We sell inspection equipment from a catalogue to substation operators, process plants and their training centres. Their staff walk fixed routes to read cabinets and work a switch or handle, and we want a wheeled patrol robot with a six-axis arm and gripper to do it.

1. Volume is 100 a year.
2. It is at most 700 mm wide, 850 mm long and 1.0 m high when parked. It turns round on the spot in a 1.3 m aisle.
3. It weighs at most 90 kg, and four people can lift it into a van.
4. It runs on paved yards at 1.3 m/s or more and climbs 1 in 8 ramps. It passes over objects 50 mm high, and keeps its drive with one wheel on a 20 mm bump.
5. It works 5 hours on a charge, from a 48 V supply.
6. It charges at our existing station. This has two sprung pins 142 mm apart and 169 mm above the floor, standing 60 mm out from its face. Allow ±40 mm sideways and ±5 mm in height.
7. The gripper holds 2.5 kg and takes handles up to 50 mm thick. With the hand level, it reaches 0.3 m beyond one end of the machine, from 0.4 to 1.0 m above the floor.
8. The tool flange is to ISO 9409-1-50-4-M6, so that customers can fit their own tools.
9. It follows mapped routes by itself, notices people and obstacles on every side, and photographs displays within the arm's reach.
10. It stays out in rain and washing down: IP55.
11. If power fails at full speed it stops within 0.6 m on dry, level ground, and the arm keeps its load up. It has emergency stops, and stops when it touches someone. With a flat battery it can still be pushed.
12. The customer's fitter can change the battery without removing the arm or the covers.

**Design reasoning**

## What the route asks of it

I calculate with 80 kg. The pieces add up to 75 to 79 kg, an estimate until one is weighed.

- **Ramp.** A 1 in 8 slope pulls back with 97 N, and rolling takes about 24 N. On two driven wheels of 125 mm radius that is 121 × 0.125 / 2 = 7.6 N m each.
- **Arm.** The load hangs up to 760 mm from the shoulder axis. It gives 2.5 × 9.81 × 0.76 = 19 N m there, and the arm's own weight about 37 N m more.
- **Energy.** A 48 V, 20 Ah pack holds 960 Wh, or 192 W over 5 hours.

## Turning in a 1.3 m aisle

The wheelbase is 360 mm. The two rear wheels drive and steer by their difference in speed.

| Front wheels | Result |
|---|---|
| Steered, 40° lock | Turning circle over 1.6 m: too wide |
| Fixed plain tyres | Dragging their 300 N load sideways, at a friction of 0.6, needs 15 N m a wheel, over the motors' 12 N m rating |
| Castors of the same size | Each sweeps over 125 mm; the tub's wall is 83 mm away |
| Omni wheels | Rollers slip sideways; the farthest bumper corner turns at 575 mm |

Each omni wheel has 12 large and 12 small rollers in one row. The small ones nest in the hollow ends of the large ones, so the rolling circle has only short gaps.

Four wheels on a rigid frame would lift a tyre on a bump. The front axle is therefore a 40 mm square steel tube that rocks ±3° on a 16 mm pin. Over the 536 mm track that is 28 mm.

## Drive inside the wheel

Gearmotors across the body would take the bay behind the battery, where the wheel driver and contactors sit. I use gearless hub motors: 12 N m rated, 30 N m peak, 115 rpm. The rear tyres are airless. A 25 N m spring-applied brake sits between each rear wheel and the wall, with a hand lever for pushing. The wheel driver lifts it at 24 V and holds it open at 12 V. The brake's case hangs 63 mm above the floor; the belly is at 82 mm.

## Where the arm stands

With the hand level at 1.0 m, the grip point reaches 608 mm from the arm's base axis. From the middle of the robot that is 230 mm past the bumper, which is too little. I put the arm 195 mm aft, where it reaches 425 mm. It folds forward over the deck to park.

The base is then 15 mm behind the rear axle. Stretched over the tail, arm and load tip with about 58 N m against 98 N m from the rest of the robot. J2's peak torque of 107 N m would lift the nose, so the arm's controller must limit it there to 80 N m, a setting still to be made. With the 2 N m that the base's place behind the axle adds, that is 82 against 98 N m; swinging loads are still to be tested. In a power failure in mid-swing J2's brake catches the arm with 86 N m, which makes 88, but an eighth more from its spring makes 99 and lifts the nose. J2 therefore needs a softer spring, for about 75 N m: an eighth either way gives 66 to 84, over the 56 it must hold. On a 1 in 8 ramp little of that margin is left, so the arm stays parked on ramps.

## Three joint sizes

All joints use hollow strain-wave reducers (101:1), crossed-roller output bearings and frameless motors. Size 20 in all six places would add about 12 N m at the shoulder: 68 against 64 N m rated.

| Joint | Holds, N m | Rated / peak | Motor × 101 × 0.7 | Brake slips at |
|---|---|---|---|---|
| J1, J2: size 20 | 56 (J2) | 64 / 107 | 67 | 86 |
| J3: size 17 | 24 | 31 / 70 | 49 | 44 |
| J4 to J6: size 14 | 8 | 10 / 36 | 21 | 19 |

A sprung pin drops into a star wheel clamped between friction washers. The star holds the loaded arm, yet slips below the reducer's peak torque when the pin catches it at speed.

The link tubes are 50 mm across with 3 mm walls. At 56 N m they carry 56,000 / 4,900 = 11 MPa away from the screw holes. At the holes' edges J2's peak makes 3 × 107,000 / 4,900 = 66 MPa, under the 97 MPa that 6061-T6 bears for 500 million swings.

## Gripping a handle

A 500 N screw cylinder works both fingers through 14 mm levers: 250 × 14 / 70 = 50 N at the middle of each pad. The pads open to 64 mm there and 89 mm at the tips. The screw locks itself when power fails.

## Materials and processes at 100 a year

| Pieces | Material | Process and what it asks |
|---|---|---|
| Tub, walls, bulkheads | Aluminium 5052-H32, 4 mm | Laser, bending, welding; 4 mm inside bends |
| Payload plate, power tray | Aluminium 6061-T6, 8 and 6 mm | Cut flat, then drilled and tapped |
| Shells, cowl | ABS, 4 mm | Thermoformed and routed; drafted walls, round corners |
| Arm housings, link roots | Aluminium A356 | Cast, then bored; blended tube branches |
| Motor rims and covers, omni hubs | Aluminium 6061-T6 | Turned |
| Front beam; stub axles; motor axles | Steel S235; S355; C45 | Welded tube; turned, seats ground |
| Roller forks | Aluminium 6063-T6 | One extruded section, sawn to 32 mm |
| Rollers | TPU on acetal cores | Moulded on; a groove keys the tread |
| Tyres | Natural rubber | Moulded; 12 ribs carry the torque |
| Caps, guards, box, gripper | PA12 | Powder printed; no tooling for small numbers |

Motors, reducers, bearings, wheel brakes, sensors, battery, computer and wheel driver are bought.

## Seeing and stopping

A 16-line lidar stands on a post near the nose. Eight ultrasonic sensors watch the corners, and a depth camera rides on the hand. The arm shadows the lidar's level beams over about ±7° to the rear, and the controller box cuts off its downward beams over about ±29°. A second depth camera, 87° wide, therefore looks back from the tail. At 0.65 m past the bumper it sees 0.67 m to each side, as wide as that sector; nearer in, the sector's flanks are left to the ultrasonic sensors. Both bumpers have switch strips 1 mm behind the rubber. The strips give 20 mm, while a stop from full speed takes about 0.45 m: near people the robot must slow to 0.2 m/s. At the same 2.5 m/s² it then brakes in 0.2² / (2 × 2.5) = 8 mm, which leaves 12 mm, or 60 ms, for strip and driver to react. This is to be tested.

Three stop buttons are near the nose. The arm works over the tail, where they would be out of reach, so the tail has one on each side too. All five open a two-channel relay. Wheels and arm brake under power, and half a second later the contactors open and the brakes fall in.

## Leads through hollow joints

The arm's supply and data leads run through the 10 mm bores of the first five joints, from board to board. The cable for camera and gripper runs outside in three clips and slides as the joints turn. All leads to the battery tray pass one floating connector, which parts as the tray drops.

## Building and opening it

The frame is welded first, then axles and wheels go on, then electronics and harness while the deck is open. Shells, cowl and controller box follow. The wired power tray goes up from below, and the arm goes on last.

The battery comes out on its tray after 14 screws, but the robot must stand on a stand. This needs a lift table under the tray, or 11 kg of battery and over 4 kg of tray and fittings drop on the fitter with the last screw. Loading from above would mean stripping the covers and deck. The main breaker is behind a snap-in hatch.

Each handle is 8 mm stainless rod. At 400 N, twice its share of the weight, each leg sees 154 N × 37 mm / 43 mm³ = 133 MPa where it enters its bracket and its screw hole ends; annealed 304 yields at 205 MPa.

## Check against the brief

The side switch strips I ask for are not in the model that follows. They must be settled before its release.

| Need | Result | Verdict |
|---|---|---|
| Width, length, parked height | 607, 756, about 890 mm | Length and height met, under 850 and 1,000 mm; width to be checked with the side strips, which have (700 − 607) / 2 = 46 mm each |
| 1.3 m aisle | 1.15 m circle | Met without the side strips; to be drawn again once they pass round the front wheels |
| 90 kg, four to lift | 75 to 79 kg, four handles | To be weighed |
| 1.3 m/s | 1.5 m/s | Met |
| 1 in 8 ramp | 7.6 of 12 N m | Met on torque; wet grip to be tested |
| 50 mm object, 20 mm bump | 63 mm at the brakes, 28 mm | Met |
| 5 h at 48 V | About 120 W before traction, converter losses and the tail camera, of 192 W | To be tested; held open at full voltage, the wheel brakes would take 2 × 20 × 3/4 = 30 W more, and leave it short if it never stops |
| Charging pins | Strips 117 × 18 mm, 40 mm behind the bumper's front | Met: ±58 for ±40 mm, ±9 for ±5 mm, and the 60 mm pins touch 20 mm before the bumper does |
| 2.5 kg | 56 of 64 N m at J2 | Met for the arm, with its smallest margin here; two pads of 50 N need a friction of 0.25, and grip on wet things is to be tested |
| 50 mm handle | 64 mm at mid-pad, 40 mm at the inner end | Opening met from mid-pad outward; the pads then slant by 20° each and may push a wet handle out, if its friction is under tan 20° = 0.36: to be tested, with pivoting pads if it slips |
| Reach 0.3 m | 425 mm at 1.0 m, 553 mm at 0.4 m | Met |
| Tool flange | Four M6 on a 50 mm circle, 31.5 mm pilot, 6 mm dowel | Open: the standard's flange is 63 mm across, this one 78; its front must be stepped down |
| Routes, all-round sensing, photographs | Lidar, ultrasonics, cameras on hand and tail | To be tested |
| IP55 | Gaskets, cords, shaft seals; air slots backed by open foam | Not shown: the depth cameras have no IP rating and need sealed cases; lidar, docking camera, buttons and key switch must be ordered to IP55; the air slots need a spray test, and baffles if water passes |
| Stop in 0.6 m | About 0.45 m at a friction of 0.6, plus the brakes' delay | To be tested: 0.15 m is left, or 0.1 s of delay |
| Arm holds its load | Brakes slip at 86, 44 and 19 N m | Met by calculation, over 56, 24 and 8 N m; J2's softer spring is still to come, and friction to be tested |
| Emergency stops, touch | Five buttons; bumper switches 252 mm wide | Buttons to be tested; touch missed at wheels and sides, and on the arm until its contact force is measured |
| Pushed with a flat battery | Hand levers on both wheel brakes | Met; reaching them in the 42 mm between wall and tyre is to be tested, and takes pull cables if a hand can't |
| Battery change | From below | Met only with a stand and a lift table; the buyer must be asked whether his customers have them |

One weak spot remains. The bumper switches cover only the middle of each end, so a wheel, a side or the arm can touch someone without tripping them. Switch strips must run right round, outside the wheels, yet within the 700 mm and the aisle. A square front corner at the full width would turn at √(558² + 350²) = 659 mm, past the aisle's 650 mm, so they must cut it. Their line there, and the brackets that carry them past the wheels, have still to be worked out. The arm's controller must stop it when a motor's current strays from plan, at a contact force still to be measured.

design.py (build123d, millimetres) builds the pieces and their assembly, and ends with product, the parts list, where each made piece names the folder of its shop programs. Its other words: bodies: what moves as one, the first standing still; joins: how the copies of a body hold; joints: a tree, each at 0 in the pose drawn; stops: copies that meet at the end of a range; loops: pins that close a linkage; couples: gears, screws, belts and cables; rolls: how it runs on the floor; cables: drawn only; order: each copy with the way it comes from, and how far; show: about six seconds of the product at work; along: threaded on before the wire is fixed; bends: pressed aside as the other moves; yearly: how many are made in a year; spec: the ratings, loads, sizes and flows of such a product; drives: what moves each axis; tools: tool points with their payload. Part 1 of 5:

FILE: design.py
import functools
from math import asin, atan2, cos, degrees, hypot, radians, sin, sqrt, tan

from build123d import *

# Wheeled patrol and inspection robot with a six-axis arm. The nose points to -x, its left side to -y.

X, Y, Z = Vector(1, 0, 0), Vector(0, 1, 0), Vector(0, 0, 1)
SIDES = (-1, 1)
CUT = Mode.SUBTRACT

# Wheels
wheel_r, axle_x = 125, 180
tyre_y, tyre_w, omni_y = 262, 70, 268
tyre_holes, tyre_rings, tyre_hole_depth, tread_depth = 40, ((106, 9.5), (93, 8.5)), 26, 2
rim_r, rim_flange_r, rim_half, rim_wall, rim_bore_r = 80, 84, 26, 4, 71
hub_cap_r, omni_cap_r = 56, 71
tyre_keys, key_r, key_d, key_l = 12, 82.5, 12, 34  # ribs in the tyre's bore, flutes in the rim
brake_r, brake_hub_r, brake_face, retainer_t = 62, 41, -49, 1.5
roller_pairs = 12
big_r, big_half, big_web, big_core, big_pin = 30, 16, 7, 23.3, 6
small_r, small_half, small_core, small_pin = 20, 12, 14, 5
fork_w, fork_screw_r, omni_drum_r, omni_nose_r = 32, 54, 48, 40
beam_size, beam_wall, beam_half, beam_rock, pivot_d = 40, 3, 215, 3, 16

# Frame
frame_t, tray_t = 4, 2
tub_x, tub_y, tub_z = 322, 185, 88
tub_end_top, tub_knee_z, tub_floor_x = 208, 112, 285
rail_z, rail_x, rail_y = 270, 250, 150
belly, belly_opening, belly_t = (-132, 270, -176, 176), (-105, 236, -151, 151), 6
cord_d, cord_land, cord_groove = 4, 6, (6, 2.8)
drain_d, drain_y, end_drain_x = 3, 142, 276
bulkhead_xs, bulkhead_y, bulkhead_flange = (-112, 112, 252), 146, 32
plate_x, plate_y, plate_t = 268, 168, 8
tray_z, tray_y = 250, 140
battery_size, pad_t, pad_squeezed, strap_w, strap_xs = (200, 250, 140), 8, 5.5, 30, (-60, 60)
stop_w, stop_h, stop_t, stop_foot, battery_play = 110, 30, 3, 22, 0.5
fan_size, fan_z, fan_y = 60, 297, 50
bumper_grommet, brake_grommet = 5.5, 3.5  # bores; the brake's seals on its 4 mm lead

# Shells
shell_t, draft = 4, 1.5
lower_x, lower_y, lower_z0, lower_z1, lower_end_z = 331, 215, 180, 280, 190
lower_corner, lower_bevel = 25, (14, 17)
upper_x, upper_y, upper_z0, upper_z1 = 291, 200, 282, 353
upper_corner, upper_bevel = 20, (11, 14)
arch = [(76, lower_z0), (117, 240), (263, 240), (275, 228), (275, lower_z0)]
nose_x, nose_y, nose_z = -272, 100, 220
handle_x, handle_span, handle_d, handle_reach, handle_bend = 177, 118, 8, 33, 12
handle_socket, handle_floor, bracket_half = 12, 3, 70
handle_play = 1.6  # the far leg's holes are so much longer, for the scatter of the bent rod's span
pocket_x, pocket_w, pocket_z1, pocket_depth = 161, 126, 330, 26
vent_x, vent_z, vent_pitch, vent_shift, vent_w, vent_rows = -216, 328, 10, 10, 4, 5
vent_slots = [(0, 32), (42, 27), (79, 22), (110, 18), (137, 14), (161, 4), (176, 4)]  # start, length
seam_y, speaker_y, speaker_z, speaker_d = 176, 40, 308, 50
speaker_axis_z, soffit_t = 311, 3
sonar_side, sonar_end, panel_d = (291, 241), (158, 223), 16
cowl_y0, cowl_y1, cowl_z0, cowl_top, cowl_deck, panel_t = 145, 117, upper_z1 + 1.3, 463, 391, 3
cowl_line = [(-278, upper_z1), (-246, cowl_top), (-105, cowl_top), (-75, cowl_deck), (104, cowl_deck), (134, upper_z1)]
panel_screws = [(-259, 367), (-238, 449), (-114, 450), (13, 381), (98, 367)]
hatch_y, hatch_low, hatch_high = 72, 12, 110  # along the cowl's front
lidar_x, lidar_d, lidar_z, lidar_bands = -190, 108, 461, (21, 42, 19)
seat_t, seat_spigot, post_bore_r, tape_t, tape_gap = 8, 26, 26, 3, 2
box_x, box_l, box_w, box_corner, box_h, lid_h, box_t = 28, 226, 170, (46, 30), 74, 35, 3
box_port_x, box_cable_d, box_air_d, box_fan, collar_h = 51, 24, 32, (40, 20), 30
foam_t, foam_gap = 1.5, 1  # gaskets of hatch, box, lid and hood, free and fitted
hood_end, hood_half, hood_notch = 79, 22, (74, 10)
bumper_y, bumper_z, bumper_h, bumper_out, bumper_wall, bumper_squeezed = 134, 120, 40, 55, 4, 3.4
charge_y, charge_z0, charge_z1, charge_t = 138, 142, 188, 12
contact_y, contact_z, contact_size, contact_sink = 71, 169, (117, 18, 12), 8
stud_l, stud_collar_d, lug_t, lug_l = 16, 14, 0.8, 17
guard_y0, guard_y1, guard_x0, guard_x1, guard_z0, guard_z1 = 142, 200, 284, 332, 122, 188

# Arm
arm_x, shoulder_z, upper_arm, forearm = 195, 558, 310, 210
upper_rise, fore_rise, tool_rise = 10.5, 24.5, 11  # degrees above the level, as it stands
seam, tube_d, tube_wall, collar_d, collar_blend, collar_bevel, socket_depth = 0.5, 50, 3, 62, 4, 2, 15
foot_d, foot_flange_d, foot_flange_t, foot_bolt_r = 96, 120, 12, 54
root_plane, root_length, root_floor = 46, 89, 9
cap_h, cap_strip, band_w, spigot_l, tool_flange_l = 12, 0.3, 8, 9.5, 18
# Three sizes of joint, for hollow strain-wave units of size 20, 17 and 14 (90, 80 and 70 across). Radii of the reducer, its roller race, its cup, its screws,
# its output, the output's screws, stator, rotor and the room behind; screws in case and output; where the motor's leads pass the wall
LARGE = dict(gear=45, race=35, cup=25, bolts=42, out=30, out_bolts=23, out_screw=4, case_screws=12, screws=8, stator=38, rotor=24, room=38, barrel=44, lead=27)
MEDIUM = dict(LARGE, gear=40, race=30, cup=21.5, bolts=37, stator=30, rotor=19, lead=19)
SMALL = dict(gear=35, race=25, cup=17.5, bolts=31, out=25, out_bolts=20, out_screw=3, case_screws=6, screws=6, stator=25, rotor=14, room=33.5, barrel=39, lead=19)
# Housings: barrel radius, length, the branch's distance from the front face, its reach, its diameter, and its bore
SHOULDER = dict(size=LARGE, r=48, length=128, branch=78, reach=58, d=94, bore=86, depth=spigot_l)
ELBOW = dict(size=MEDIUM, r=44, length=95, branch=52, reach=56, d=collar_d, bore=tube_d, depth=socket_depth)
WRIST_1 = dict(size=SMALL, r=39, length=90, branch=48, reach=52, d=collar_d, bore=tube_d, depth=socket_depth)
WRIST_2 = dict(size=SMALL, r=39, length=90, branch=48, reach=47, d=68, bore=60, depth=spigot_l)
# Stations along a joint's axis, from the housing's front face
out_z, gear_face, gear_seat, stator_seat, wall_z, star_z, board_z, guide_z = 2.5, -8.5, -28, -48, -58, -59, -71, -85
front_bearing_z, rear_bearing_z, rotor_z, rotor_l, gear_head_z, seal_w = -13, -56, -46, 15, -12, 8
bearing_plate_t, bearing_plate_r = 2, 16.5
board_r, board_t, post_r, sleeve_d, cable_slot = 31, 1.6, 27, 12, 14
encoder_r, bus_terminals, lead_hole = 10.2, ((18.6, 3), (18.6, -8.3)), 6
case_dowel, output_dowel, foot_dowel = 3, 4, 5
case_shank, case_head = 7, 4.5  # the case dowel lies captive between the floors of its two holes
dowel_play, tool_slot_depth = (1, 0.05), 6  # a dowel that only clocks stands in a slot, so much longer and wider than itself
# Gripper
hinge_y, hinge_z, finger_l, finger_h, finger_open = 14, 84, 102, 46, 26
adapter_r, adapter_t, cone_z, iso_r, iso_pilot, iso_dowel = 33, 8, 4.5, 25, 31.5, 6  # ISO 9409-1-50-4-M6
grip_h, grip_w, camera_x, camera_z, camera_size, cradle_back = 44, 46, 50, 66, (25, 90, 25), 16

tight, stretch = 0.01, 0.978  # a wheel bearing's seat lies so far under its radius, a thin ring's half as far; rubber rings are made so much smaller than their seats
CLEAR = {2.5: 2.9, 3: 3.4, 4: 4.5, 5: 5.5, 6: 6.6, 8: 9}
CLINCH = {3: (4.2, 6.3, 1.5), 4: (5.4, 7.9, 2), 5: (6.4, 8.7, 2), 6: (8.7, 11, 4)}  # self-clinching nuts: hole, body, height
plate_z = upper_z1 - shell_t
floor_z = tub_z + frame_t


# ---------------------------------------------------------------- features

def at(point, z=Z, x=None):
    return Location(Plane(point, x_dir=x, z_dir=z))


def ring(r, count, z=0, start=0, way=1):
    """Places on a bolt circle; screws there have their heads toward way * z."""
    return [Rot(0, 0, start + 360 * k / count) * at((r, 0, z), Z * way, X) for k in range(count)]


def spokes(r, count, z, start=0):
    """Places of radial screws."""
    return [Rot(0, 0, start + 360 * k / count) * at((r, 0, z), X, Y) for k in range(count)]


def deeper(places, by):
    return [p * Pos(0, 0, -by) for p in places]


def behind(places, grip):
    """Places of the nuts for screws that pass through so much metal."""
    return [p * turn_over for p in deeper(places, grip)]


def holes(places, d, depth, sink=0, mode=CUT):
    """Holes down from each place, with a countersink of diameter sink; bosses with mode ADD."""
    with Locations(*places):
        Cylinder(d / 2, depth, align=(Align.CENTER, Align.CENTER, Align.MAX), mode=mode)
        if sink:
            Cone(d / 2, sink / 2, (sink - d) / 2, align=(Align.CENTER, Align.CENTER, Align.MAX), mode=CUT)


def through(places, d, depth):
    holes(deeper(places, -1), d, depth + 2)


def slot(place, length, width, depth):
    """A round-ended slot down from a place, along its x."""
    with BuildSketch(Plane(place)) as s:
        SlotOverall(length, width)
    extrude(s.sketch, -depth, mode=CUT)


def block(x0, x1, y0, y1, z0, z1, r=0, mode=Mode.ADD, plane=Plane.XY):
    with BuildSketch(plane.offset(min(z0, z1))) as s, Locations(((x0 + x1) / 2, (y0 + y1) / 2)):
        RectangleRounded(abs(x1 - x0), abs(y1 - y0), r) if r else Rectangle(abs(x1 - x0), abs(y1 - y0))
    extrude(s.sketch, abs(z1 - z0), mode=mode)


def outline(points, r=0):
    """A polygon whose corners are rounded by r, or by a third number of their own."""
    area = sum(a[0] * b[1] - b[0] * a[1] for a, b in zip(points, points[1:] + points[:1]))
    with BuildSketch() as s:
        Polygon(*[p[:2] for p in (points if area > 0 else points[::-1])], align=None)
        for p in points:
            if radius := (p[2] if len(p) > 2 else r):
                fillet(s.vertices().sort_by_distance((*p[:2], 0))[0], radius)
    return s.sketch


def prism(shape, plane, z0, z1, r=0, mode=Mode.ADD):
    sketch = outline(shape, r) if isinstance(shape, list) else shape
    extrude(plane.offset(z0) * sketch, z1 - z0, dir=plane.z_dir, mode=mode)


def broken(points, edge):
    """A turning profile with a lead-in chamfer on every square outside corner."""
    turn = 1 if sum(a[0] * b[1] - b[0] * a[1] for a, b in zip(points, points[1:] + points[:1])) > 0 else -1
    out = []
    for a, b, c in zip(points[-1:] + points, points, points[1:] + points[:1]):
        u, v = Vector(*b[:2]) - Vector(*a[:2]), Vector(*c[:2]) - Vector(*b[:2])
        if edge and b[0] and len(b) == 2 and abs(u.dot(v)) < 1e-6 and turn * u.cross(v).Z > 0 and min(u.length, v.length) > 2.4 * edge:
            out += [tuple(Vector(*b) - u.normalized() * edge)[:2], tuple(Vector(*b) + v.normalized() * edge)[:2]]
        else:
            out.append(b)
    return out


def turned(points, edge=0.5, mode=Mode.ADD):
    """Revolves (radius, z) points about Z."""
    revolve(Plane.XZ * outline(broken(points, edge)), Axis.Z, mode=mode)


def steps(*rows):
    """(radius, from, to) rows as the points of a stepped profile."""
    return [p for r, z0, z1 in rows for p in ((r, z0), (r, z1))]


def sleeve(inner, outer, z0, z1, edge=0.3, mode=Mode.ADD):
    turned(steps((outer, z0, z1), (inner, z1, z0)), edge, mode)


def folded(points, t, r):
    """Section of a bent sheet: one face follows the points, the metal lies to their left."""
    ways = [(Vector(*b) - Vector(*a)).normalized() for a, b in zip(points, points[1:])]
    near, far = [], []
    for p, u, v in zip(points, ways[:1] + ways, ways + ways[-1:]):
        shift = Z.cross(u + v) * (t / (1 + u.dot(v)))
        bend = u.cross(v).Z
        radii = (0, 0) if abs(bend) < 1e-6 else (r + t, r) if bend > 0 else (r, r + t)
        near.append((*p, radii[0]))
        far.append((p[0] + shift.X, p[1] + shift.Y, radii[1]))
    return outline(near + far[::-1])


SIDE = Plane.XZ  # x along, z up, depth toward -y
END = Plane.YZ  # y across, z up, depth toward +x
ONCE = [Location()]
turn_over = Rot(180, 0, 0)


# ---------------------------------------------------------------- places on the base

lean = radians(draft)


def wall(half, z0, way, along, z):
    """A place on the outside of a shell's drafted wall that looks toward way."""
    return at(way * (half - (z - z0) * tan(lean)) + along + Z * z, way * cos(lean) + Z * sin(lean), Z.cross(way))


sonar_places = [*(wall(lower_y, lower_z0, Y * s, X * e * sonar_side[0], sonar_side[1]) for e in SIDES for s in SIDES),
                *(wall(lower_x, lower_z0, X * e, Y * s * sonar_end[0], sonar_end[1]) for e in SIDES for s in SIDES)]
nose_stop_places = [wall(-nose_y, nose_z, Y * -s, X * -300, 243) for s in SIDES]
side_stop_places = [wall(upper_y, upper_z0, Y * s, X * x, 313) for s, x in ((-1, -254), (-1, 254), (1, 254))]  # one near the nose, two at the tail
upper_sides = [wall(upper_y, upper_z0, Y * s, X * 0, upper_z0) for s in SIDES]
pocket_places = [wall(upper_y, upper_z0, Y * s, X * pocket_x, upper_z0) for s in SIDES]
speaker_place = wall(upper_x, upper_z0, -X, Y * 0, speaker_axis_z)
bevel_y = lower_y - (lower_z1 - lower_bevel[1] - lower_z0) * tan(lean)
bevel_angle = atan2(*lower_bevel)
bevel_way = Vector(0, cos(bevel_angle), sin(bevel_angle))
bevel_mid = Vector(0, bevel_y - lower_bevel[0] / 2, lower_z1 - lower_bevel[1] / 2)
handle_homes = [Pos(e * handle_x, 0, 0) * Rot(0, 0, turn) for e in SIDES for turn in (180, 0)]
handle_holes = [at(bevel_mid + X * e * handle_span / 2, bevel_way, X) for e in SIDES]
handle_shell_d = (handle_d + 0.5, handle_d + handle_play)
handle_feet = behind(handle_holes, shell_t + handle_socket + handle_floor)
bracket_t = lower_z1 - shell_t - rail_z
shell_feet = [at((x, 166, rail_z + bracket_t)) for x in (-50, 0, 50)]
handle_screws = [home * p for home in handle_homes for p in handle_feet]
shell_screws = [home * p for home in handle_homes for p in shell_feet]

cowl_lean = atan2(cowl_y0 - cowl_y1, cowl_top - upper_z1)


def cowl_side(s, x, z):
    return at((x, s * (cowl_y0 - (z - upper_z1) * tan(cowl_lean)), z), (0, s * cos(cowl_lean), sin(cowl_lean)), X)


def cowl_slope(k, y, up):
    """A place on the cowl's k-th slope, up from its lower edge; its y runs up the slope."""
    a, b = (Vector(x, y, z) for x, z in sorted(cowl_line[k:k + 2], key=lambda p: p[1]))
    rise, across = (b - a).normalized(), Y * (-1 if k == 0 else 1)
    return at(a + rise * up, across.cross(rise), across)


hatch_place = cowl_slope(0, 0, (hatch_low + hatch_high) / 2)
key_place, start_place, release_place = cowl_slope(0, -98, 57), cowl_slope(0, 101, 57), cowl_slope(2, -90, 45)
cowl_screws = [cowl_side(s, x, z) * Pos(0, 0, panel_t) for s in SIDES for x, z in panel_screws]
antenna_size = (100, 20, 2)
antenna_place = cowl_side(-1, -180, 432) * Pos(0, 0, -shell_t) * turn_over  # stuck inside the cowl, clear of the frame's metal
cleat_homes = [at((x, s * cowl_y0, upper_z1), Z, X * s) for s in SIDES for x in (panel_screws[0][0], panel_screws[-1][0])]
cleat_foot = at((0, -30, 5))
cleat_screws = [home * cleat_foot for home in cleat_homes]
deck_screws = [at((250, s * 150, upper_z1)) for s in SIDES]
box_place = at((box_x, 0, cowl_deck + foam_gap))
box_foot_z = 2 * box_t
box_feet = [at((e * 58, s * 72, box_foot_z)) for e in SIDES for s in SIDES]
box_cable_port, box_air_port = at((box_port_x, 0, collar_h)), at((box_port_x, 38, collar_h))
box_ports = ((box_cable_port, box_cable_d), (box_air_port, box_air_d))
box_fan_feet = [at((e * 16, e * 16, box_fan[1])) for e in SIDES]
deck_holes = deeper([box_place * f for f in box_feet], box_foot_z + foam_gap)
post_rail = (120, 8, 8)  # half length, half width, height
post_rail_places = [at((0, f.position.Y, plate_z)) for f in box_feet[:2]]
post_rail_feet = [at((e * (post_rail[0] - 8), 0, post_rail[2])) for e in SIDES]
post_rail_screws = [home * p for home in post_rail_places for p in post_rail_feet]
box_post_l = cowl_deck - shell_t - plate_z - post_rail[2]
box_posts = deeper(deck_holes, shell_t + box_post_l)
post_place = at((lidar_x, 0, plate_z))
post_feet = ring(40, 3, -plate_t, 0, -1)
lidar_place, post_h = at((lidar_x, 0, lidar_z)), lidar_z - seat_t - plate_z
lidar_screw, lidar_dowels, lidar_lead = at((0, 0, -9), -Z), ring(44.45, 2, 0, 90), at((lidar_d / 2, 0, 13), X)  # 1/4-20 UNC between two 4 mm dowels 88.9 apart
seat_screw = at((-post_bore_r - 6, 0, -seat_t - 18), -X)
foot_place = at((arm_x, 0, plate_z))
foot_bolts = ring(foot_bolt_r, 6, foot_flange_t - 3, 30)
foot_dowels = ring(foot_bolt_r, 3)[:2]  # the foot goes on one way only
foot_slot = at(foot_dowels[1].position, -Z, foot_dowels[0].position - foot_dowels[1].position)  # the first dowel places the foot, the second clocks it
foot_slot_size, output_slot_size = ([d + play for play in dowel_play] for d in (foot_dowel, output_dowel))
bulkhead_homes = [Pos(x, 0, 0) * Rot(0, 0, turn) for x, turn in zip(bulkhead_xs, (0, 180, 0))]
bulkhead_feet = [at((-20, y, plate_z)) for y in (-125, 125)]
plate_screws = [home * p for home in bulkhead_homes for p in bulkhead_feet]
bay_x = bulkhead_xs[1] - frame_t / 2
tray_feet = [at((frame_t / 2 + tray_t, s * 120, tray_z + 16), X, Y) for s in SIDES]
tray_screws = [Rot(0, 0, turn) * Pos(-bulkhead_xs[1], 0, 0) * p for turn in (0, 180) for p in tray_feet]
fan_places = [at((bulkhead_xs[0] + frame_t / 2, s * fan_y, fan_z), X, Y) for s in SIDES]
fan_feet = [at((e * 25, e * 25, 15)) for e in SIDES]
strap_y = battery_size[1] / 2 + 16
battery_floor = tub_z + pad_squeezed
strap_feet = [at((0, s * strap_y, tub_z + tray_t)) for s in SIDES]
strap_screws = [Pos(x, 0, 0) * p for x in strap_xs for p in strap_feet]
stop_feet = [at((battery_size[0] / 2 - 13, s * 35, tub_z + stop_t)) for s in SIDES]
belly_screws = [at((belly[0] + 8 + (belly[1] - belly[0] - 16) * i / 4, (belly[3] - 8) * (2 * j / 3 - 1), tub_z - belly_t), -Z)
                for i in range(5) for j in range(4) if i in (0, 4) or j in (0, 3)]
pivot_place = at((-axle_x, 0, wheel_r))
pivot_feet = [at((e * 29, s * 20, tub_z - wheel_r), -Z) for e in SIDES for s in SIDES]
ends = [Rot(0, 0, 180), Location()]  # nose and tail
stop_screws = [end * p for end in ends for p in stop_feet]
bumper_feet = [at((tub_x - frame_t, y, bumper_z + 6), -X, Y) for y in (-100, 0, 100)]
bumper_lead = at((tub_x - frame_t, 50, bumper_z + 2), -X)
guard_feet = [at((tub_x - frame_t, 165, z), -X, Y) for z in (140, 172)]
guard_screws = [end * Pos(0, (s - 1) * p.position.Y, 0) * p for end in ends for s in SIDES for p in guard_feet]
charge_screws = [at((frame_t - tub_x, s * 120, 150), X, Y) for s in SIDES]
contact_places = [at((-tub_x - charge_t + contact_sink, s * contact_y, contact_z), -X, Y) for s in SIDES]
contact_feet = [at((e * 35, 0, contact_sink - charge_t), -Z) for e in SIDES]
contact_screws = [c * p for c in contact_places for p in contact_feet]
stud_places = [c * turn_over for c in contact_places]
stud_collars = deeper(stud_places, contact_sink - charge_t - frame_t - 2)
nose_screws = [at((-298, s * 24, nose_z - shell_t), -Z) for s in SIDES]
nose_lead, nose_camera_z = at((-287, 0, nose_z)), nose_z + 17
rear_wheels = [at((axle_x, s * tyre_y, wheel_r), Y * s, X) for s in SIDES]
front_wheels = [at((-axle_x, s * omni_y, wheel_r), Y * s, X) for s in SIDES]
axle_root, axle_spigot, axle_washer_t = tub_y - tyre_y, 24, 1.6
axle_feet = ring(29, 4, axle_root - frame_t, 45, -1)
brake_lead = at((-48, 0, axle_root - frame_t), -Z)
# Bought electrical units: place and size. Each has a flange with two screws
flange_t, flange_ear, controller_x, controller_z = 3, 6, -20, 13
UNITS = dict(computer=(at((-30, -68, tray_z + tray_t)), (116, 118, 58)),
             router=(at((66, -68, tray_z + tray_t)), (56, 110, 28)),
             converter_24=(at((66, 35, tray_z + tray_t), Z, Y), (52, 42, 24)),
             converter_12=(at((66, 102, tray_z + tray_t), Z, Y), (52, 42, 24)),
             driver=(at((146, -61, tub_z)), (76, 150, 34)),
             contactor=(at((126, 98, tub_z)), (42, 50, 58)),
             contactor_2=(at((170, 98, tub_z)), (42, 50, 58)),
             fuse=(at((209, 98, tub_z)), (28, 60, 28)),
             resistor=(at((210, -112, tub_z)), (28, 50, 16)),
             relay=(at((150, 44, tub_z), Z, Y), (28, 48, 28)),
             safety=(at((-185, -87, plate_z), Z, Y), (70, 96, 23)),
             breaker=(at((-205, 70, plate_z), Z, Y), (36, 52, 34)),
             controller=(box_place * Pos(controller_x, 0, controller_z), (100, 104, 66)))
ON_TRAY, ON_BELLY, ON_PLATE = list(UNITS)[:4], list(UNITS)[4:10], ["safety", "breaker"]
unit_feet = {name: [at((0, s * (size[1] / 2 + flange_ear), flange_t)) for s in SIDES] for name, (place, size) in UNITS.items()}
unit_screws = {name: [UNITS[name][0] * p for p in feet] for name, feet in unit_feet.items()}
tray_nuts = behind([s for name in ON_TRAY for s in unit_screws[name]], flange_t + tray_t)
belly_nuts, rail_nuts, plate_nuts = behind(belly_screws, belly_t + frame_t), behind(shell_screws, bracket_t + frame_t), behind(plate_screws, plate_t + frame_t)
# The power tray's plug stands on two posts; as the tray goes up, it finds a floating socket in a shelf of the rear bulkhead
tray_plug_xy, tray_plug_size, tray_plug_z, tray_plug_nose, shelf_z, tray_socket_h = (213, -9), (34, 96), 188, 27, 230, 8
tray_float, float_thread, float_shoulder, float_head = 1, 6, (5, flange_t + 0.2), (9, 4)  # the socket's play each way; its screws' thread length, shoulder and head
tray_plug_place, tray_socket_place = at((*tray_plug_xy, tray_plug_z)), at((*tray_plug_xy, shelf_z))
tray_plug_feet = [at((0, s * (tray_plug_size[1] / 2 + flange_ear), flange_t)) for s in SIDES]
tray_plug_posts = deeper([tray_plug_place * p for p in tray_plug_feet], flange_t + tray_plug_z - tub_z)
# The arm's socket closes its hole in the payload plate
arm_socket_d, arm_socket_depth, arm_plug_d, arm_plug_h = 28, 18, 22, 20
arm_socket_feet = ring(20, 4, flange_t, 45)
main_board_size, main_board_lift = (100, 80), 8
main_board_place = at((-38, 75, tray_z + tray_t + main_board_lift))
main_board_feet = [at((e * 45, s * 35, board_t)) for e in SIDES for s in SIDES]
pair_angle = 360 / roller_pairs
big_at, small_at = wheel_r - big_r, wheel_r - small_r
fork_homes = [Rot(0, 0, pair_angle * (k + 0.5)) for k in range(roller_pairs)]
big_homes = [Rot(0, 0, pair_angle * k) * at((big_at, 0, 0), Y, X) for k in range(roller_pairs)]
small_homes = [home * at((small_at, 0, 0), Y, X) for home in fork_homes]
omni_flange_z = -20
fork_screws = ring(fork_screw_r, roller_pairs, omni_flange_z, pair_angle / 2, -1)
rim_z = rim_half + rim_wall
rim_screws = ring((rim_r + rim_bore_r) / 2, 6, -rim_z, 30, -1)
rim_flutes = ring(key_r, tyre_keys, -rim_half, 15, -1)
disc_screws, brake_screws = ring(35.5, 3, retainer_t - 17, 30), ring(29, 4, axle_root + 6, 0, -1)
brake_hub_holes = deeper(disc_screws, disc_screws[0].position.Z + rim_z)
hub_cap_screws = ring(25.5, 2, rim_z + 2.5, 90)


# ---------------------------------------------------------------- places on the arm

def slope(angle):
    return Vector(cos(radians(angle)), 0, sin(radians(angle)))


upper_way, fore_way, tool_way, wrist_way = slope(180 - upper_rise), slope(fore_rise), slope(tool_rise), slope(90 + tool_rise)
shoulder_at = Vector(arm_x, -SHOULDER["branch"] - seam - root_plane, shoulder_z)
elbow_at = shoulder_at + upper_way * upper_arm
fore_at = elbow_at + Y * (ELBOW["branch"] + seam + root_plane)
wrist_1_at = fore_at + fore_way * forearm
wrist_step = WRIST_2["branch"] + seam + WRIST_2["reach"]
wrist_2_at = wrist_1_at + Y * wrist_step
wrist_3_at = wrist_2_at + wrist_way * wrist_step
foot_h = shoulder_z - SHOULDER["reach"] - seam - plate_z
# Each joint: the middle of its housing's front face, its axis, the way of its branch, and the way that clocks its output
AXES = [(Vector(arm_x, 0, plate_z + foot_h), Z, X, -Y),
        (Vector(arm_x, -SHOULDER["branch"], shoulder_z), -Y, -Z, upper_way),
        (elbow_at + Y * ELBOW["branch"], Y, -upper_way, fore_way),
        (wrist_1_at + Y * WRIST_1["branch"], Y, -fore_way, wrist_way),
        (wrist_2_at + wrist_way * WRIST_2["branch"], wrist_way, -Y, tool_way),
        (wrist_3_at + tool_way * WRIST_2["branch"], tool_way, -wrist_way, wrist_way)]
JOINTS = [at(point, axis, branch) for point, axis, branch, clock in AXES]
OUTPUTS = [at(point, axis, clock) for point, axis, branch, clock in AXES]
SIZES = [LARGE, LARGE, MEDIUM, SMALL, SMALL, SMALL]
tool = OUTPUTS[5] * Pos(0, 0, tool_flange_l)
large_caps = [JOINTS[1] * Pos(0, 0, -SHOULDER["length"]) * turn_over, OUTPUTS[1] * Pos(0, 0, seam + root_length),
              JOINTS[2] * Pos(0, 0, -ELBOW["length"]) * turn_over, OUTPUTS[2] * Pos(0, 0, seam + root_length)]
small_caps = [j * Pos(0, 0, -WRIST_2["length"]) * turn_over for j in JOINTS[3:]]
clip_z = 8
clip_places = [at((cap * Pos(0, 0, cap_h)).position, Plane(cap).z_dir, way) for cap, way in ((large_caps[0], -X), (large_caps[3], slope(50)), (small_caps[1], tool_way))]
tube_start = ELBOW["reach"] - socket_depth
upper_tube_l, fore_tube_l = upper_arm - 2 * tube_start, forearm - tube_start - WRIST_1["reach"] + socket_depth
tubes = [at(shoulder_at + upper_way * tube_start, upper_way, Y), at(fore_at + fore_way * tube_start, fore_way, Y)]
post_screws = ring(post_r, 3, wall_z, 60, -1)
bearing_plate_screws = ring(bearing_plate_r, 3, rear_bearing_z + 5 + bearing_plate_t, 30)
brake_angle = 120
solenoid_screws = [Rot(0, 0, brake_angle + s * 27) * at((26, 0, wall_z - 3), -Z, X) for s in SIDES]
socket_place, socket_size, socket_flat = at((foot_d / 2, 0, 38), X, Y), (22, 36), 1.3
socket_thread, socket_pitch, socket_reach = 12, 1, 11  # the socket screws into the foot's wall
socket_screws = [socket_place * Pos(e * 7, s * 13.5, 3) for e in SIDES for s in SIDES]
iso_screws = ring(iso_r, 4, adapter_t, 45)
iso_slot, iso_slot_size = ring(iso_r, 1, adapter_t, 90)[0], [iso_dowel + play for play in dowel_play]
cone_screws = spokes(SMALL["barrel"] - 1, 3, cone_z)
actuator_lead = at((-15, 0, 36), -X, Y)
actuator_screws = ring(15, 2, adapter_t + 3, 90)
cradle_screws = [at((grip_h / 2 + 3, s * 16, 46), X, Y) for s in SIDES]
camera_screws = [at((camera_x, s * 22.5, camera_z - 3), -Z) for s in SIDES]
camera_plug = at((camera_x, 35, camera_z), Z, X)
tail_camera = wall(upper_x, upper_z0, X, Y * 0, 311) * Rot(0, 0, 90) * Pos(-camera_x, 0, -camera_z)  # a second camera, its back on the upper shell's rear wall
tail_camera_screws = deeper([tail_camera * s for s in camera_screws], 3 - shell_t)
fingers = [tool, tool * Rot(0, 0, 180)]


def gear_screws(size):
    return ring(size["bolts"], size["case_screws"], gear_head_z, 180 / size["case_screws"])


def case_pin(size):
    """The diamond pin that clocks a reducer in its housing."""
    return ring(size["bolts"], 1, gear_seat)


def output_pin(size):
    """The dowel that clocks the next link on a reducer's output."""
    return ring(size["out_bolts"] - 5, 1, out_z, 180 / size["screws"])


def output_slot(size):
    """That dowel's slot in the next link is radial, and leaves the centring to the pilot."""
    return output_pin(size)[0] * turn_over


def motor_lead(size):
    return at((size["lead"], -9, wall_z), -Z)


def output_screws(size):
    return ring(size["out_bolts"], size["screws"], seam + root_floor if size is LARGE else out_z + 4)


def cap_screws(size):
    return ring((size["barrel"] + size["room"]) / 2, 3, 2, 60)


def branch(housing):
    """The mouth of a housing's branch, looking out of it."""
    return at((housing["reach"], 0, -housing["branch"]), X, Z)


def branch_screws(housing):
    if housing["bore"] == tube_d:
        return [branch(housing) * p for p in spokes(collar_d / 2 - 0.3, 2, -socket_depth / 2, 90)]
    return [branch(housing) * p for p in spokes(housing["d"] / 2 - 0.3, 6, -(seam + band_w / 2), 30)]


ROOT = dict(ELBOW, size=LARGE, branch=-seam - root_plane)
flange_screws = ring(LARGE["out_bolts"], LARGE["screws"], out_z + 3)
tube_screws = [place * p for place, housing in ((OUTPUTS[1], ROOT), (JOINTS[2], ELBOW), (OUTPUTS[2], ROOT), (JOINTS[3], WRIST_1)) for p in branch_screws(housing)]


# ---------------------------------------------------------------- shells and what they carry

@functools.cache
def shell_body(half_x, half_y, z0, z1, corner, bevel, inset=0):
    """A drafted box with round corners and a blended bevel; with inset, the room inside it."""
    under = 10
    knee = corner - (z1 - bevel[1] - z0) * tan(lean)
    with BuildSketch() as section:
        add(outline([(-20, z0 - under), (corner + under * tan(lean), z0 - under), (knee, z1 - bevel[1], 10), (knee - bevel[0], z1, 7), (-20, z1)]))
        if inset:
            offset(amount=-inset)
        with Locations((0, z0 - inset)):
            Rectangle(60, 200, align=Align.MIN, mode=Mode.INTERSECT)
    a, b = half_x - corner, half_y - corner
    with BuildPart() as p:
        block(-a, a, -b, b, z0 - inset, z1 - inset)
        for k, (x, y, run) in enumerate(((a, b, b), (-a, b, a), (-a, -b, b), (a, -b, a))):
            face = Pos(x, y, 0) * Rot(0, 0, 90 * k) * (SIDE * section.sketch)
            extrude(face, 2 * run)
            revolve(face, Axis((x, y, 0), Z), 90)
    return p.part


@functools.cache
def lower_body(inset=0):
    rise, grow = 80, inset * (1 - sin(lean)) / cos(lean)
    with BuildPart() as recess:
        with BuildSketch(Plane.XY.offset(nose_z - inset)), Locations((nose_x - 50, 0)):
            RectangleRounded(100 + 2 * grow, 2 * (nose_y + grow), 8 + grow)
        extrude(amount=rise, taper=-draft)
        fillet(recess.edges().group_by(Axis.Z)[0], 3 + inset)
    with BuildPart() as p:
        add(shell_body(lower_x, lower_y, lower_z0, lower_z1, lower_corner, lower_bevel, inset))
        add(recess.part, mode=CUT)
    return p.part


lower_opening = (-245, 262, -rail_y, rail_y)


def arch_window(e):
    """A wheel arch, drawn on past the shell's rim."""
    (x0, z0), (x1, z1), under = *arch[:2], 14
    return outline([(e * x, z) for x, z in ((x0 - under * (x1 - x0) / (z1 - z0), z0 - under), *arch[1:-1], (arch[-1][0], z0 - under))], 6.5)


def make_lower_shell():
    with BuildPart() as p:
        add(lower_body())
        add(lower_body(shell_t), mode=CUT)
        for e in SIDES:
            block(e * arch[-1][0], e * (lower_x + 5), -lower_y - 5, lower_y + 5, lower_z0, lower_end_z, mode=CUT)
            for s in SIDES:
                prism(arch_window(e), SIDE, s * (lower_y - 5) - 10, s * (lower_y - 5) + 10, mode=CUT)
        block(*lower_opening, lower_z1 - 10, lower_z1 + 1, 10, CUT)
        through(sonar_places + nose_stop_places, panel_d + 0.5, shell_t)
        through(deeper(shell_screws, -shell_t), 11, shell_t)
        for hole, d in zip(handle_holes, handle_shell_d):
            through([home * hole for home in handle_homes], d, shell_t)
        through(nose_screws, CLEAR[3], shell_t)
        through([nose_lead], 12, shell_t)
    return p.part


def upper_body(inset=0):
    return shell_body(upper_x, upper_y, upper_z0, upper_z1, upper_corner, upper_bevel, inset)


def service_opening(x0, x1):
    """Over the equipment tray; it narrows between the cowl's rear cleats."""
    half = [(x0, -135), (86, -135), (86, -100), (x1, -100)]
    return outline(half + [(x, -y) for x, y in half[::-1]], 8)


upper_opening = (-248, 124)
vents = [(vent_x + start + vent_shift * (row % 2), length, vent_z - row * vent_pitch) for row in range(vent_rows) for start, length in vent_slots]
pocket_window = [(pocket_x - pocket_w / 2, upper_z0 - 10, 0), (pocket_x + pocket_w / 2, upper_z0 - 10, 0), (pocket_x + pocket_w / 2, pocket_z1, 16), (pocket_x - pocket_w / 2, pocket_z1, 16)]
seam_w, seam_depth = 1.5, 1


def make_upper_shell():
    with BuildPart() as p:
        add(upper_body())
        add(upper_body(shell_t), mode=CUT)
        prism(service_opening(*upper_opening), Plane.XY, plate_z - 1, upper_z1 + 1, mode=CUT)
        through([at((arm_x, 0, upper_z1))], foot_flange_d + 2 * tape_gap, shell_t)
        through(deeper(cleat_screws, cleat_foot.position.Z), CLEAR[4], shell_t)
        holes(deck_screws, CLEAR[4], shell_t, sink=9)
        with BuildSketch() as slots:
            for x, length, z in vents:
                with Locations((x + length / 2, z)):
                    SlotOverall(length, vent_w) if length > vent_w else Circle(vent_w / 2)
            add(outline(pocket_window))
        prism(slots.sketch, SIDE, -upper_y - 5, upper_y + 5, mode=CUT)
        through(side_stop_places, panel_d + 0.5, shell_t)
        through(tail_camera_screws, CLEAR[3], shell_t)
        through([tail_camera * camera_plug], 15, shell_t)
        holes([at((-upper_x - 1, 0, speaker_axis_z), -X)], speaker_d - 6, 10)
        for e in SIDES:
            for s in SIDES:
                block(-seam_w / 2, seam_w / 2, -1, 54, -seam_depth, 2, mode=CUT, plane=Plane(wall(upper_x, upper_z0, X * e, Y * s * seam_y, upper_z0)))
    return p.part


def make_side_pocket():
    """The hollow behind a rear handle; it is bonded behind its window."""
    w, h, t = pocket_w / 2, pocket_z1 - upper_z0, 2
    with BuildPart() as p:
        prism([(-w - 6, 0.4, 0), (w + 6, 0.4, 0), (w + 6, h + 5, 18), (-w - 6, h + 5, 18)], Plane.XY, -shell_t - t, -shell_t)
        prism([(-w - t, 0.4, 0), (w + t, 0.4, 0), (w + t, h + t, 18), (-w - t, h + t, 18)], Plane.XY, -pocket_depth - t, -shell_t - t)
        prism([(-w, 0, 0), (w, 0, 0), (w, h, 16), (-w, h, 16)], Plane.XY, -pocket_depth, 0, mode=CUT)
    return p.part


def make_vent_filter():
    with BuildPart() as p:
        block(-100, 100, -24, 24, 0, 5, 3)
    return p.part


def make_box_filter():
    with BuildPart() as p:
        block(-46, 46, -11.5, 11.5, 0, 5, 3)
    return p.part


def gasket(plan, width, z0, t):
    with BuildPart() as p:
        prism(plan - offset(plan, -width, mode=Mode.PRIVATE), Plane.XY, z0, z0 + t)
    return p.part


shell_gasket_t, cowl_gasket_t = 3, 2


def make_shell_gasket():
    """Under the upper shell's rim, round both pockets and behind the nose recess; squeezed by a third."""
    a, b, r, (x0, x1), back = upper_x - 0.5, upper_y - 0.5, upper_corner - 0.5, (pocket_x + e * pocket_w / 2 for e in SIDES), upper_y - pocket_depth
    half = [(nose_x + 2, -nose_y - 2, 6), (-a, -nose_y - 2, 0), (-a, -b, r), (x0, -b, 0), (x0, -back, 1), (x1, -back, 1), (x1, -b, 0), (a, -b, r)]
    return gasket(outline(half + [(x, -y, r) for x, y, r in half[::-1]]), 6, upper_z0 - shell_gasket_t, shell_gasket_t)


def make_nose_soffit():
    """Closes the upper shell from below where it overhangs the nose recess, and presses the gasket there."""
    w = nose_y + 9
    with BuildPart() as p:
        block(-upper_x, nose_x + 9, -w, w, upper_z0, upper_z0 + soffit_t)
        for s in SIDES:
            block(-upper_x, shell_t + soffit_t - upper_x, s * (speaker_d / 2 + 2), s * w, upper_z0, upper_z0 + 14)
        add(upper_body(shell_t), mode=Mode.INTERSECT)
    return p.part


def make_cowl_gasket():
    x0, x1, y = cowl_line[0][0] + 0.5, cowl_line[-1][0] - 1.2, cowl_y0 - 0.6
    return gasket(outline([(x0, -y), (x1, -y), (x1, y), (x0, y)]), 8, upper_z1, cowl_gasket_t)


def make_speaker_panel():
    skin = 2
    with BuildPart() as p:
        add(shell_body(upper_x + skin, upper_y + skin, upper_z0, upper_z1 + 1, upper_corner + skin, upper_bevel))
        block(-upper_x - 5, -upper_x + 9, -speaker_y, speaker_y, upper_z0, upper_z1 - 4, mode=Mode.INTERSECT)
        add(upper_body(), mode=CUT)
        with BuildSketch() as slots:
            for k in range(-3, 4):
                with Locations((0, speaker_z + 6.5 * k)):
                    SlotOverall(2 * sqrt((speaker_d / 2 - 1) ** 2 - (6.5 * k) ** 2), 3)
        prism(slots.sketch, END, -upper_x - 5, -upper_x + 5, mode=CUT)
    return p.part


@functools.cache
def cowl_body(inset=0):
    under = 10
    (x0, z0), (x1, z1), (x4, z4), (x5, z5) = *cowl_line[:2], *cowl_line[-2:]
    feet = [(x5 + under * (x5 - x4) / (z4 - z5), z5 - under, 0), (x0 - under * (x1 - x0) / (z1 - z0), z0 - under, 0)]
    foot_y = cowl_y0 + under * tan(cowl_lean)
    side = outline([*cowl_line[1:-1], *feet], 10)
    front = outline([(foot_y, z0 - under), (cowl_y1 - under * tan(cowl_lean), cowl_top + under), (under * tan(cowl_lean) - cowl_y1, cowl_top + under), (-foot_y, z0 - under)])
    with BuildPart() as p:
        prism(offset(side, -inset, mode=Mode.PRIVATE) if inset else side, SIDE, -200, 200)
        prism(offset(front, -inset, mode=Mode.PRIVATE) if inset else front, END, -400, 400, mode=Mode.INTERSECT)
        split(bisect_by=Plane.XY.offset(cowl_z0 - inset))
    return p.part


hatch_opening = (hatch_y - 10, (hatch_high - hatch_low) / 2 - 12)


def make_cowl():
    with BuildPart() as p:
        add(cowl_body())
        add(cowl_body(shell_t), mode=CUT)
        through([at((lidar_x, 0, cowl_top))], lidar_d + 2 * tape_gap, 15)
        w, h = hatch_opening
        block(-w, w, -h, h, -shell_t - 1, 1, 6, CUT, Plane(hatch_place))
        through([key_place, start_place, release_place], panel_d + 0.5, shell_t)
        for k, place in enumerate(deeper(cowl_screws, panel_t)):
            through([place], CLEAR[3] if k % len(panel_screws) in (0, len(panel_screws) - 1) else 4, shell_t)
        through(deck_holes, CLEAR[5], shell_t)
        for port, d in box_ports:
            through(deeper([box_place * port], collar_h + foam_gap), d, shell_t)
        block(lidar_x, lidar_x + hood_notch[0], -hood_notch[1], hood_notch[1], cowl_top - 15, cowl_top + 1, 7, CUT)
    return p.part


panel_places = [cowl_side(s, 0, upper_z1) for s in SIDES]


def make_left_panel():
    flat = lambda x, z: (x, (z - upper_z1) / cos(cowl_lean))
    field = [(-251, 364), (-228, 441), (-123, 441), (-92, 374), (85, 374), (92, 364)]
    with BuildPart() as p:
        prism([(*flat(x, z + 1), 0) if z == upper_z1 else flat(x, z) for x, z in cowl_line], Plane.XY, 0, panel_t, 10)
        prism([flat(x, z) for x, z in field], Plane.XY, panel_t - 0.8, panel_t, 3, CUT)
        holes([Pos(*flat(x, z), panel_t) for x, z in panel_screws], CLEAR[3], panel_t)
    return p.part


def make_right_panel():
    with BuildPart() as p:
        add(mirror(make_left_panel(), Plane.XZ, mode=Mode.PRIVATE))
    return p.part


def make_hatch():
    """Service hatch: a barb on a sprung bridge at each side holds it down on its gasket; a finger lifts it at the notch."""
    h, (w, tall), t, span, grip = (hatch_high - hatch_low) / 2, hatch_opening, 3, 18, shell_t + foam_gap
    with BuildPart() as p:
        block(-hatch_y, hatch_y, -h, h, 0, t, 3)
        prism([(-37, -h - 1), (37, -h - 1), (24, -h + 12), (-24, -h + 12)], Plane.XY, 1.2, t, mode=CUT)
        block(-hatch_y - 5, -33, -4, h + 5, t - 0.8, t, 6, CUT)
        block(-hatch_y, -34.2, -2.8, h, t - 0.8, t, 4)
        block(-66, -49, 20, 37, 1.2, t, 2, CUT)
        block(-w + 0.3, w - 0.3, -tall + 0.3, tall - 0.3, -grip, 0, 6)
        block(-w + 2.3, w - 2.3, -tall + 2.3, tall - 2.3, -grip, 0, 4, CUT)
        for s in SIDES:
            block(s * (w - 3), s * w, -span, span, -grip, 0, mode=CUT)
            block(s * (w - 1.8), s * (w - 0.3), -span - 3, span + 3, -grip - 3, -0.8)
            prism([(s * (w - 0.3), 0.15 - grip), (s * (w + 0.7), -0.35 - grip), (s * (w - 0.3), -grip - 3)], SIDE, -5, 5)
    return p.part


def make_hatch_gasket():
    w, h = hatch_opening
    return gasket(RectangleRounded(2 * w + 12, 2 * h + 12, 12), 4, foam_gap - foam_t, foam_t)


hood_z = cowl_top - lidar_z + foam_gap


def make_lidar_hood():
    """Bonded behind the lidar's base; under it the data and supply leads turn down through a notch in the cowl."""
    top = lidar_bands[0]
    with BuildPart() as p:
        prism([(-hood_half, hood_z, 0), (hood_half, hood_z, 0), (13, top, 3), (-13, top, 3)], END, 40, hood_end)
        prism([(-16, hood_z), (16, hood_z), (10, top - 2.5), (-10, top - 2.5)], END, 40, hood_notch[0] + 1, mode=CUT)
        sleeve(0, lidar_d / 2 + 0.05, 0, top, 0, CUT)
    return p.part


def make_hood_gasket():
    with BuildPart() as p:
        block(lidar_d / 2, hood_end, -hood_half, hood_half, hood_z - foam_t, hood_z, 1)
        block(0, hood_notch[0] + 1, -16, 16, 0, hood_z, 2, CUT)
    return p.part


def make_cowl_cleat():
    """Screwed to the deck; a side panel's screw passes through the cowl into it."""
    face = lambda z: -z * tan(cowl_lean) - shell_t / cos(cowl_lean)
    with BuildPart() as p:
        prism([(-12, 0), (-12, 2.5), (face(2.5), 2.5), (face(21), 21), (-22, 21), (-22, 5), (-37, 5), (-37, 0)], END, -6, 6)
        through([cleat_foot], CLEAR[4], 5)
        holes([Pos(0, -cowl_y0, -upper_z1) * cowl_side(1, 0, panel_screws[0][1])], 4, 11)
    return p.part


def make_handle():
    half, root = handle_span / 2, shell_t + handle_socket
    with BuildPart() as p:
        with BuildLine(Plane(bevel_mid, x_dir=X, z_dir=X.cross(bevel_way))) as path:
            FilletPolyline((-half, -root), (-half, handle_reach), (half, handle_reach), (half, -root), radius=handle_bend)
        with BuildSketch(Plane(bevel_mid - X * half - bevel_way * root, z_dir=bevel_way)):
            Circle(handle_d / 2)
        sweep(path=path.line)
        holes(deeper(handle_feet, handle_floor), 5, 12)
    return p.part


def bracket_section():
    down = Vector(0, sin(bevel_angle), -cos(bevel_angle))
    inner, top = bevel_mid - bevel_way * shell_t, rail_z + bracket_t
    back = inner - bevel_way * (handle_socket + handle_floor)
    knee, tip, toe, heel = inner + down * ((top - inner.Z) / down.Z), inner + down * 6.5, back + down * 6.5, back - down * 6.5
    return outline([(tip.Y, tip.Z, 1), (knee.Y, knee.Z, 4), (rail_y, top), (rail_y, rail_z), (heel.Y, rail_z, 2), (heel.Y, heel.Z), (toe.Y, toe.Z)])


def make_handle_bracket():
    """Bonded under the shell's bevel and screwed to the frame; one leg of the handle stands in a socket, the other in a slot."""
    with BuildPart() as p:
        prism(bracket_section(), END, -bracket_half, bracket_half)
        near, far = deeper(handle_holes, shell_t)
        for d, depth in ((handle_d + 0.1, handle_socket), (CLEAR[5], handle_socket + handle_floor + 1)):
            holes([near], d, depth)
            slot(far, d + handle_play, d, depth)
        through(shell_feet, CLEAR[5], bracket_t)
    return p.part

def make_nose_block():
    """Holds the docking camera, and darkens the back of the nose recess."""
    front, top, bezel = -323, 257, 4
    with BuildPart() as p:
        with BuildSketch(Plane.XY.offset(nose_z)):
            add(outline([(front + bezel, -29), (front + bezel, 29), (nose_x - 6, 38), (nose_x - 6, -38)], 3))
        extrude(amount=top - nose_z, taper=2)
        for s in SIDES:
            prism([(s * 23, top), (s * 45, top), (s * 45, top - 26)], END, front, nose_x, mode=CUT)
        prism([(front, nose_z), (front + 2 * bezel, nose_z), (front + 2 * bezel, top), (front + bezel, top), (front, top - 6)], SIDE, -13, 13)
        block(nose_x - 10, nose_x - 7, -nose_y + 5, nose_y - 5, nose_z + 12, lower_z1 - 1)
        holes([at((front, 0, nose_camera_z), -X)], 14, 30)
        holes([at((front, 0, nose_camera_z), -X)], 10, nose_lead.position.X - front)
        block(-8, 0, -4, 4, nose_camera_z - nose_z - 8, nose_camera_z - nose_z + 8, mode=CUT, plane=Plane(nose_lead))  # the camera stops on a shoulder at each side of this gap
        holes([nose_lead * turn_over], 12, nose_camera_z - nose_z + 6)
        holes(nose_screws, 2.3, 16)
    return p.part


bumper_line = [(tub_x, bumper_z - 13, 2), (tub_x + 8, bumper_z - bumper_h / 2, 6), (tub_x + bumper_out + 1, bumper_z - bumper_h / 2, 14),
               (tub_x + bumper_out + 1, bumper_z + 10, 14), (tub_x + 28, bumper_z + bumper_h / 2, 25), (tub_x, bumper_z + bumper_h / 2, 2)]


def bumper_section(inset=0):
    return offset(outline(bumper_line), -inset, kind=Kind.INTERSECTION, mode=Mode.PRIVATE) if inset else outline(bumper_line)


bumper_hole = 7.8  # it grips the spacers


def make_bumper():
    with BuildPart() as p:
        prism(bumper_section(), SIDE, -bumper_y, bumper_y)
        prism(bumper_section(bumper_wall), SIDE, -bumper_y, bumper_y, mode=CUT)
        through(deeper([*bumper_feet, bumper_lead], frame_t), bumper_hole, bumper_wall)
    return p.part


def make_bumper_cap():
    """Soft sheet, so that the bumper's ends give as its middle does."""
    with BuildPart() as p:
        prism(bumper_section(0.5), SIDE, -bumper_wall / 2, bumper_wall / 2)
    return p.part


bumper_cap_places = [Pos(0, s * (bumper_y + bumper_wall / 2), 0) for s in SIDES]
bumper_rail = (tub_x + bumper_squeezed, tub_x + bumper_squeezed + 10, 8 - bumper_y, bumper_y - 8, bumper_z - 9, bumper_z + 16)
switch_h, switch_gap = 14, 1  # the switch strip's nose lies so near the rubber


def make_bumper_rail():
    with BuildPart() as p:
        block(*bumper_rail)
        through(deeper(bumper_feet, frame_t + bumper_squeezed), 5, 10)
        through(deeper([bumper_lead], frame_t + bumper_squeezed), CLEAR[5], 10)
    return p.part


def make_charge_block():
    """Two collars on its back lead the contacts' studs through the floor pan."""
    front = -tub_x - charge_t
    with BuildPart() as p:
        block(-charge_y, charge_y, charge_z0, charge_z1, front, -tub_x, 3, plane=END)
        for s in SIDES:
            block(s * 8, s * (charge_y - 4), charge_z0 + 14, charge_z1 - 5, front, front + 1.5, 3, CUT, END)
        block(-4, 4, charge_z0 + 5, charge_z1 - 10, front, front + 3, 2, CUT, END)
        with BuildSketch(*[Plane(c) for c in contact_places]):
            SlotOverall(contact_size[0] + 0.6, contact_size[1] + 0.6)
        extrude(amount=contact_sink, mode=CUT)
        through(contact_screws, CLEAR[4], charge_t)
        holes(stud_collars, stud_collar_d, frame_t + 2, mode=Mode.ADD)
        through(stud_collars, 10, charge_t)
        holes(deeper(charge_screws, frame_t), 3.3, 10)
    return p.part


def make_charge_contact():
    with BuildPart() as p:
        with BuildSketch():
            SlotOverall(*contact_size[:2])
        extrude(amount=contact_size[2])
        chamfer(p.edges().group_by(Axis.Z)[-1], 1.5)
        holes(deeper(contact_feet, charge_t - contact_sink), 4, contact_size[2] - 2)
        holes([turn_over], 5, contact_size[2] - 2)
    return p.part


def make_corner_guard():
    ribs, pitch = 6, 10
    plan = lambda inset: [(guard_x0, tub_y, 0), (tub_x, tub_y, 0), (tub_x, guard_y0, 0), (guard_x1 - inset, guard_y0, 0), (guard_x1 - inset, guard_y1 - inset, 16 - inset), (guard_x0, guard_y1 - inset, 0)]
    with BuildPart() as p:
        prism(plan(5), Plane.XY, guard_z0 - 14, guard_z1)
        for k in range(ribs):
            prism(plan(0), Plane.XY, guard_z1 - 3 - pitch * k - 5, guard_z1 - 3 - pitch * k)
        prism([(guard_x0 - 1, guard_z0 - 15), (guard_x1, guard_z0 - 15), (guard_x1, guard_z0 + 6), (guard_x0 + 12, guard_z0 - 10), (guard_x0 - 1, guard_z0 - 14)], SIDE, -guard_y1 - 1, 0, mode=CUT)
        block(guard_y0, guard_y0 + 47, guard_z0, guard_z1, tub_x, guard_x1 + 3, 5, plane=END)
        block(guard_y0 + 6, guard_y0 + 41, guard_z0 + 7, guard_z1 - 6, guard_x1, guard_x1 + 3, 4, CUT, END)
        for k in range(4):
            prism([(tub_x, guard_z0 - 8), (guard_x1 - 3, guard_z0 - 5), (guard_x1 + 1, guard_z0 + 2), (tub_x, guard_z0 + 2)], SIDE, -guard_y0 - 11 - pitch * k, -guard_y0 - 6 - pitch * k)
        holes(deeper(guard_feet, frame_t), 3.3, 9)
    return p.part


def make_other_corner_guard():
    with BuildPart() as p:
        add(mirror(make_corner_guard(), Plane.XZ, mode=Mode.PRIVATE))
    return p.part


def box_plan(inset=0):
    a, b, (c, d) = box_l / 2, box_w / 2, box_corner
    plan = outline([(a, d - b), (a, b - d), (a - c, b), (c - a, b), (-a, b - d), (-a, d - b), (c - a, -b), (a - c, -b)], 10)
    return offset(plan, -inset, mode=Mode.PRIVATE) if inset else plan


def box_side(inset=0):
    a, keel = box_l / 2 + 1, box_l / 2 - box_corner[0] + 6
    return [(inset / 2 - keel, inset), (keel - inset / 2, inset), (a, 32 + 1.5 * inset), (a, box_h + 10), (-a, box_h + 10), (-a, 32 + 1.5 * inset)]


catch_z, catch_w = box_h - 14, 36
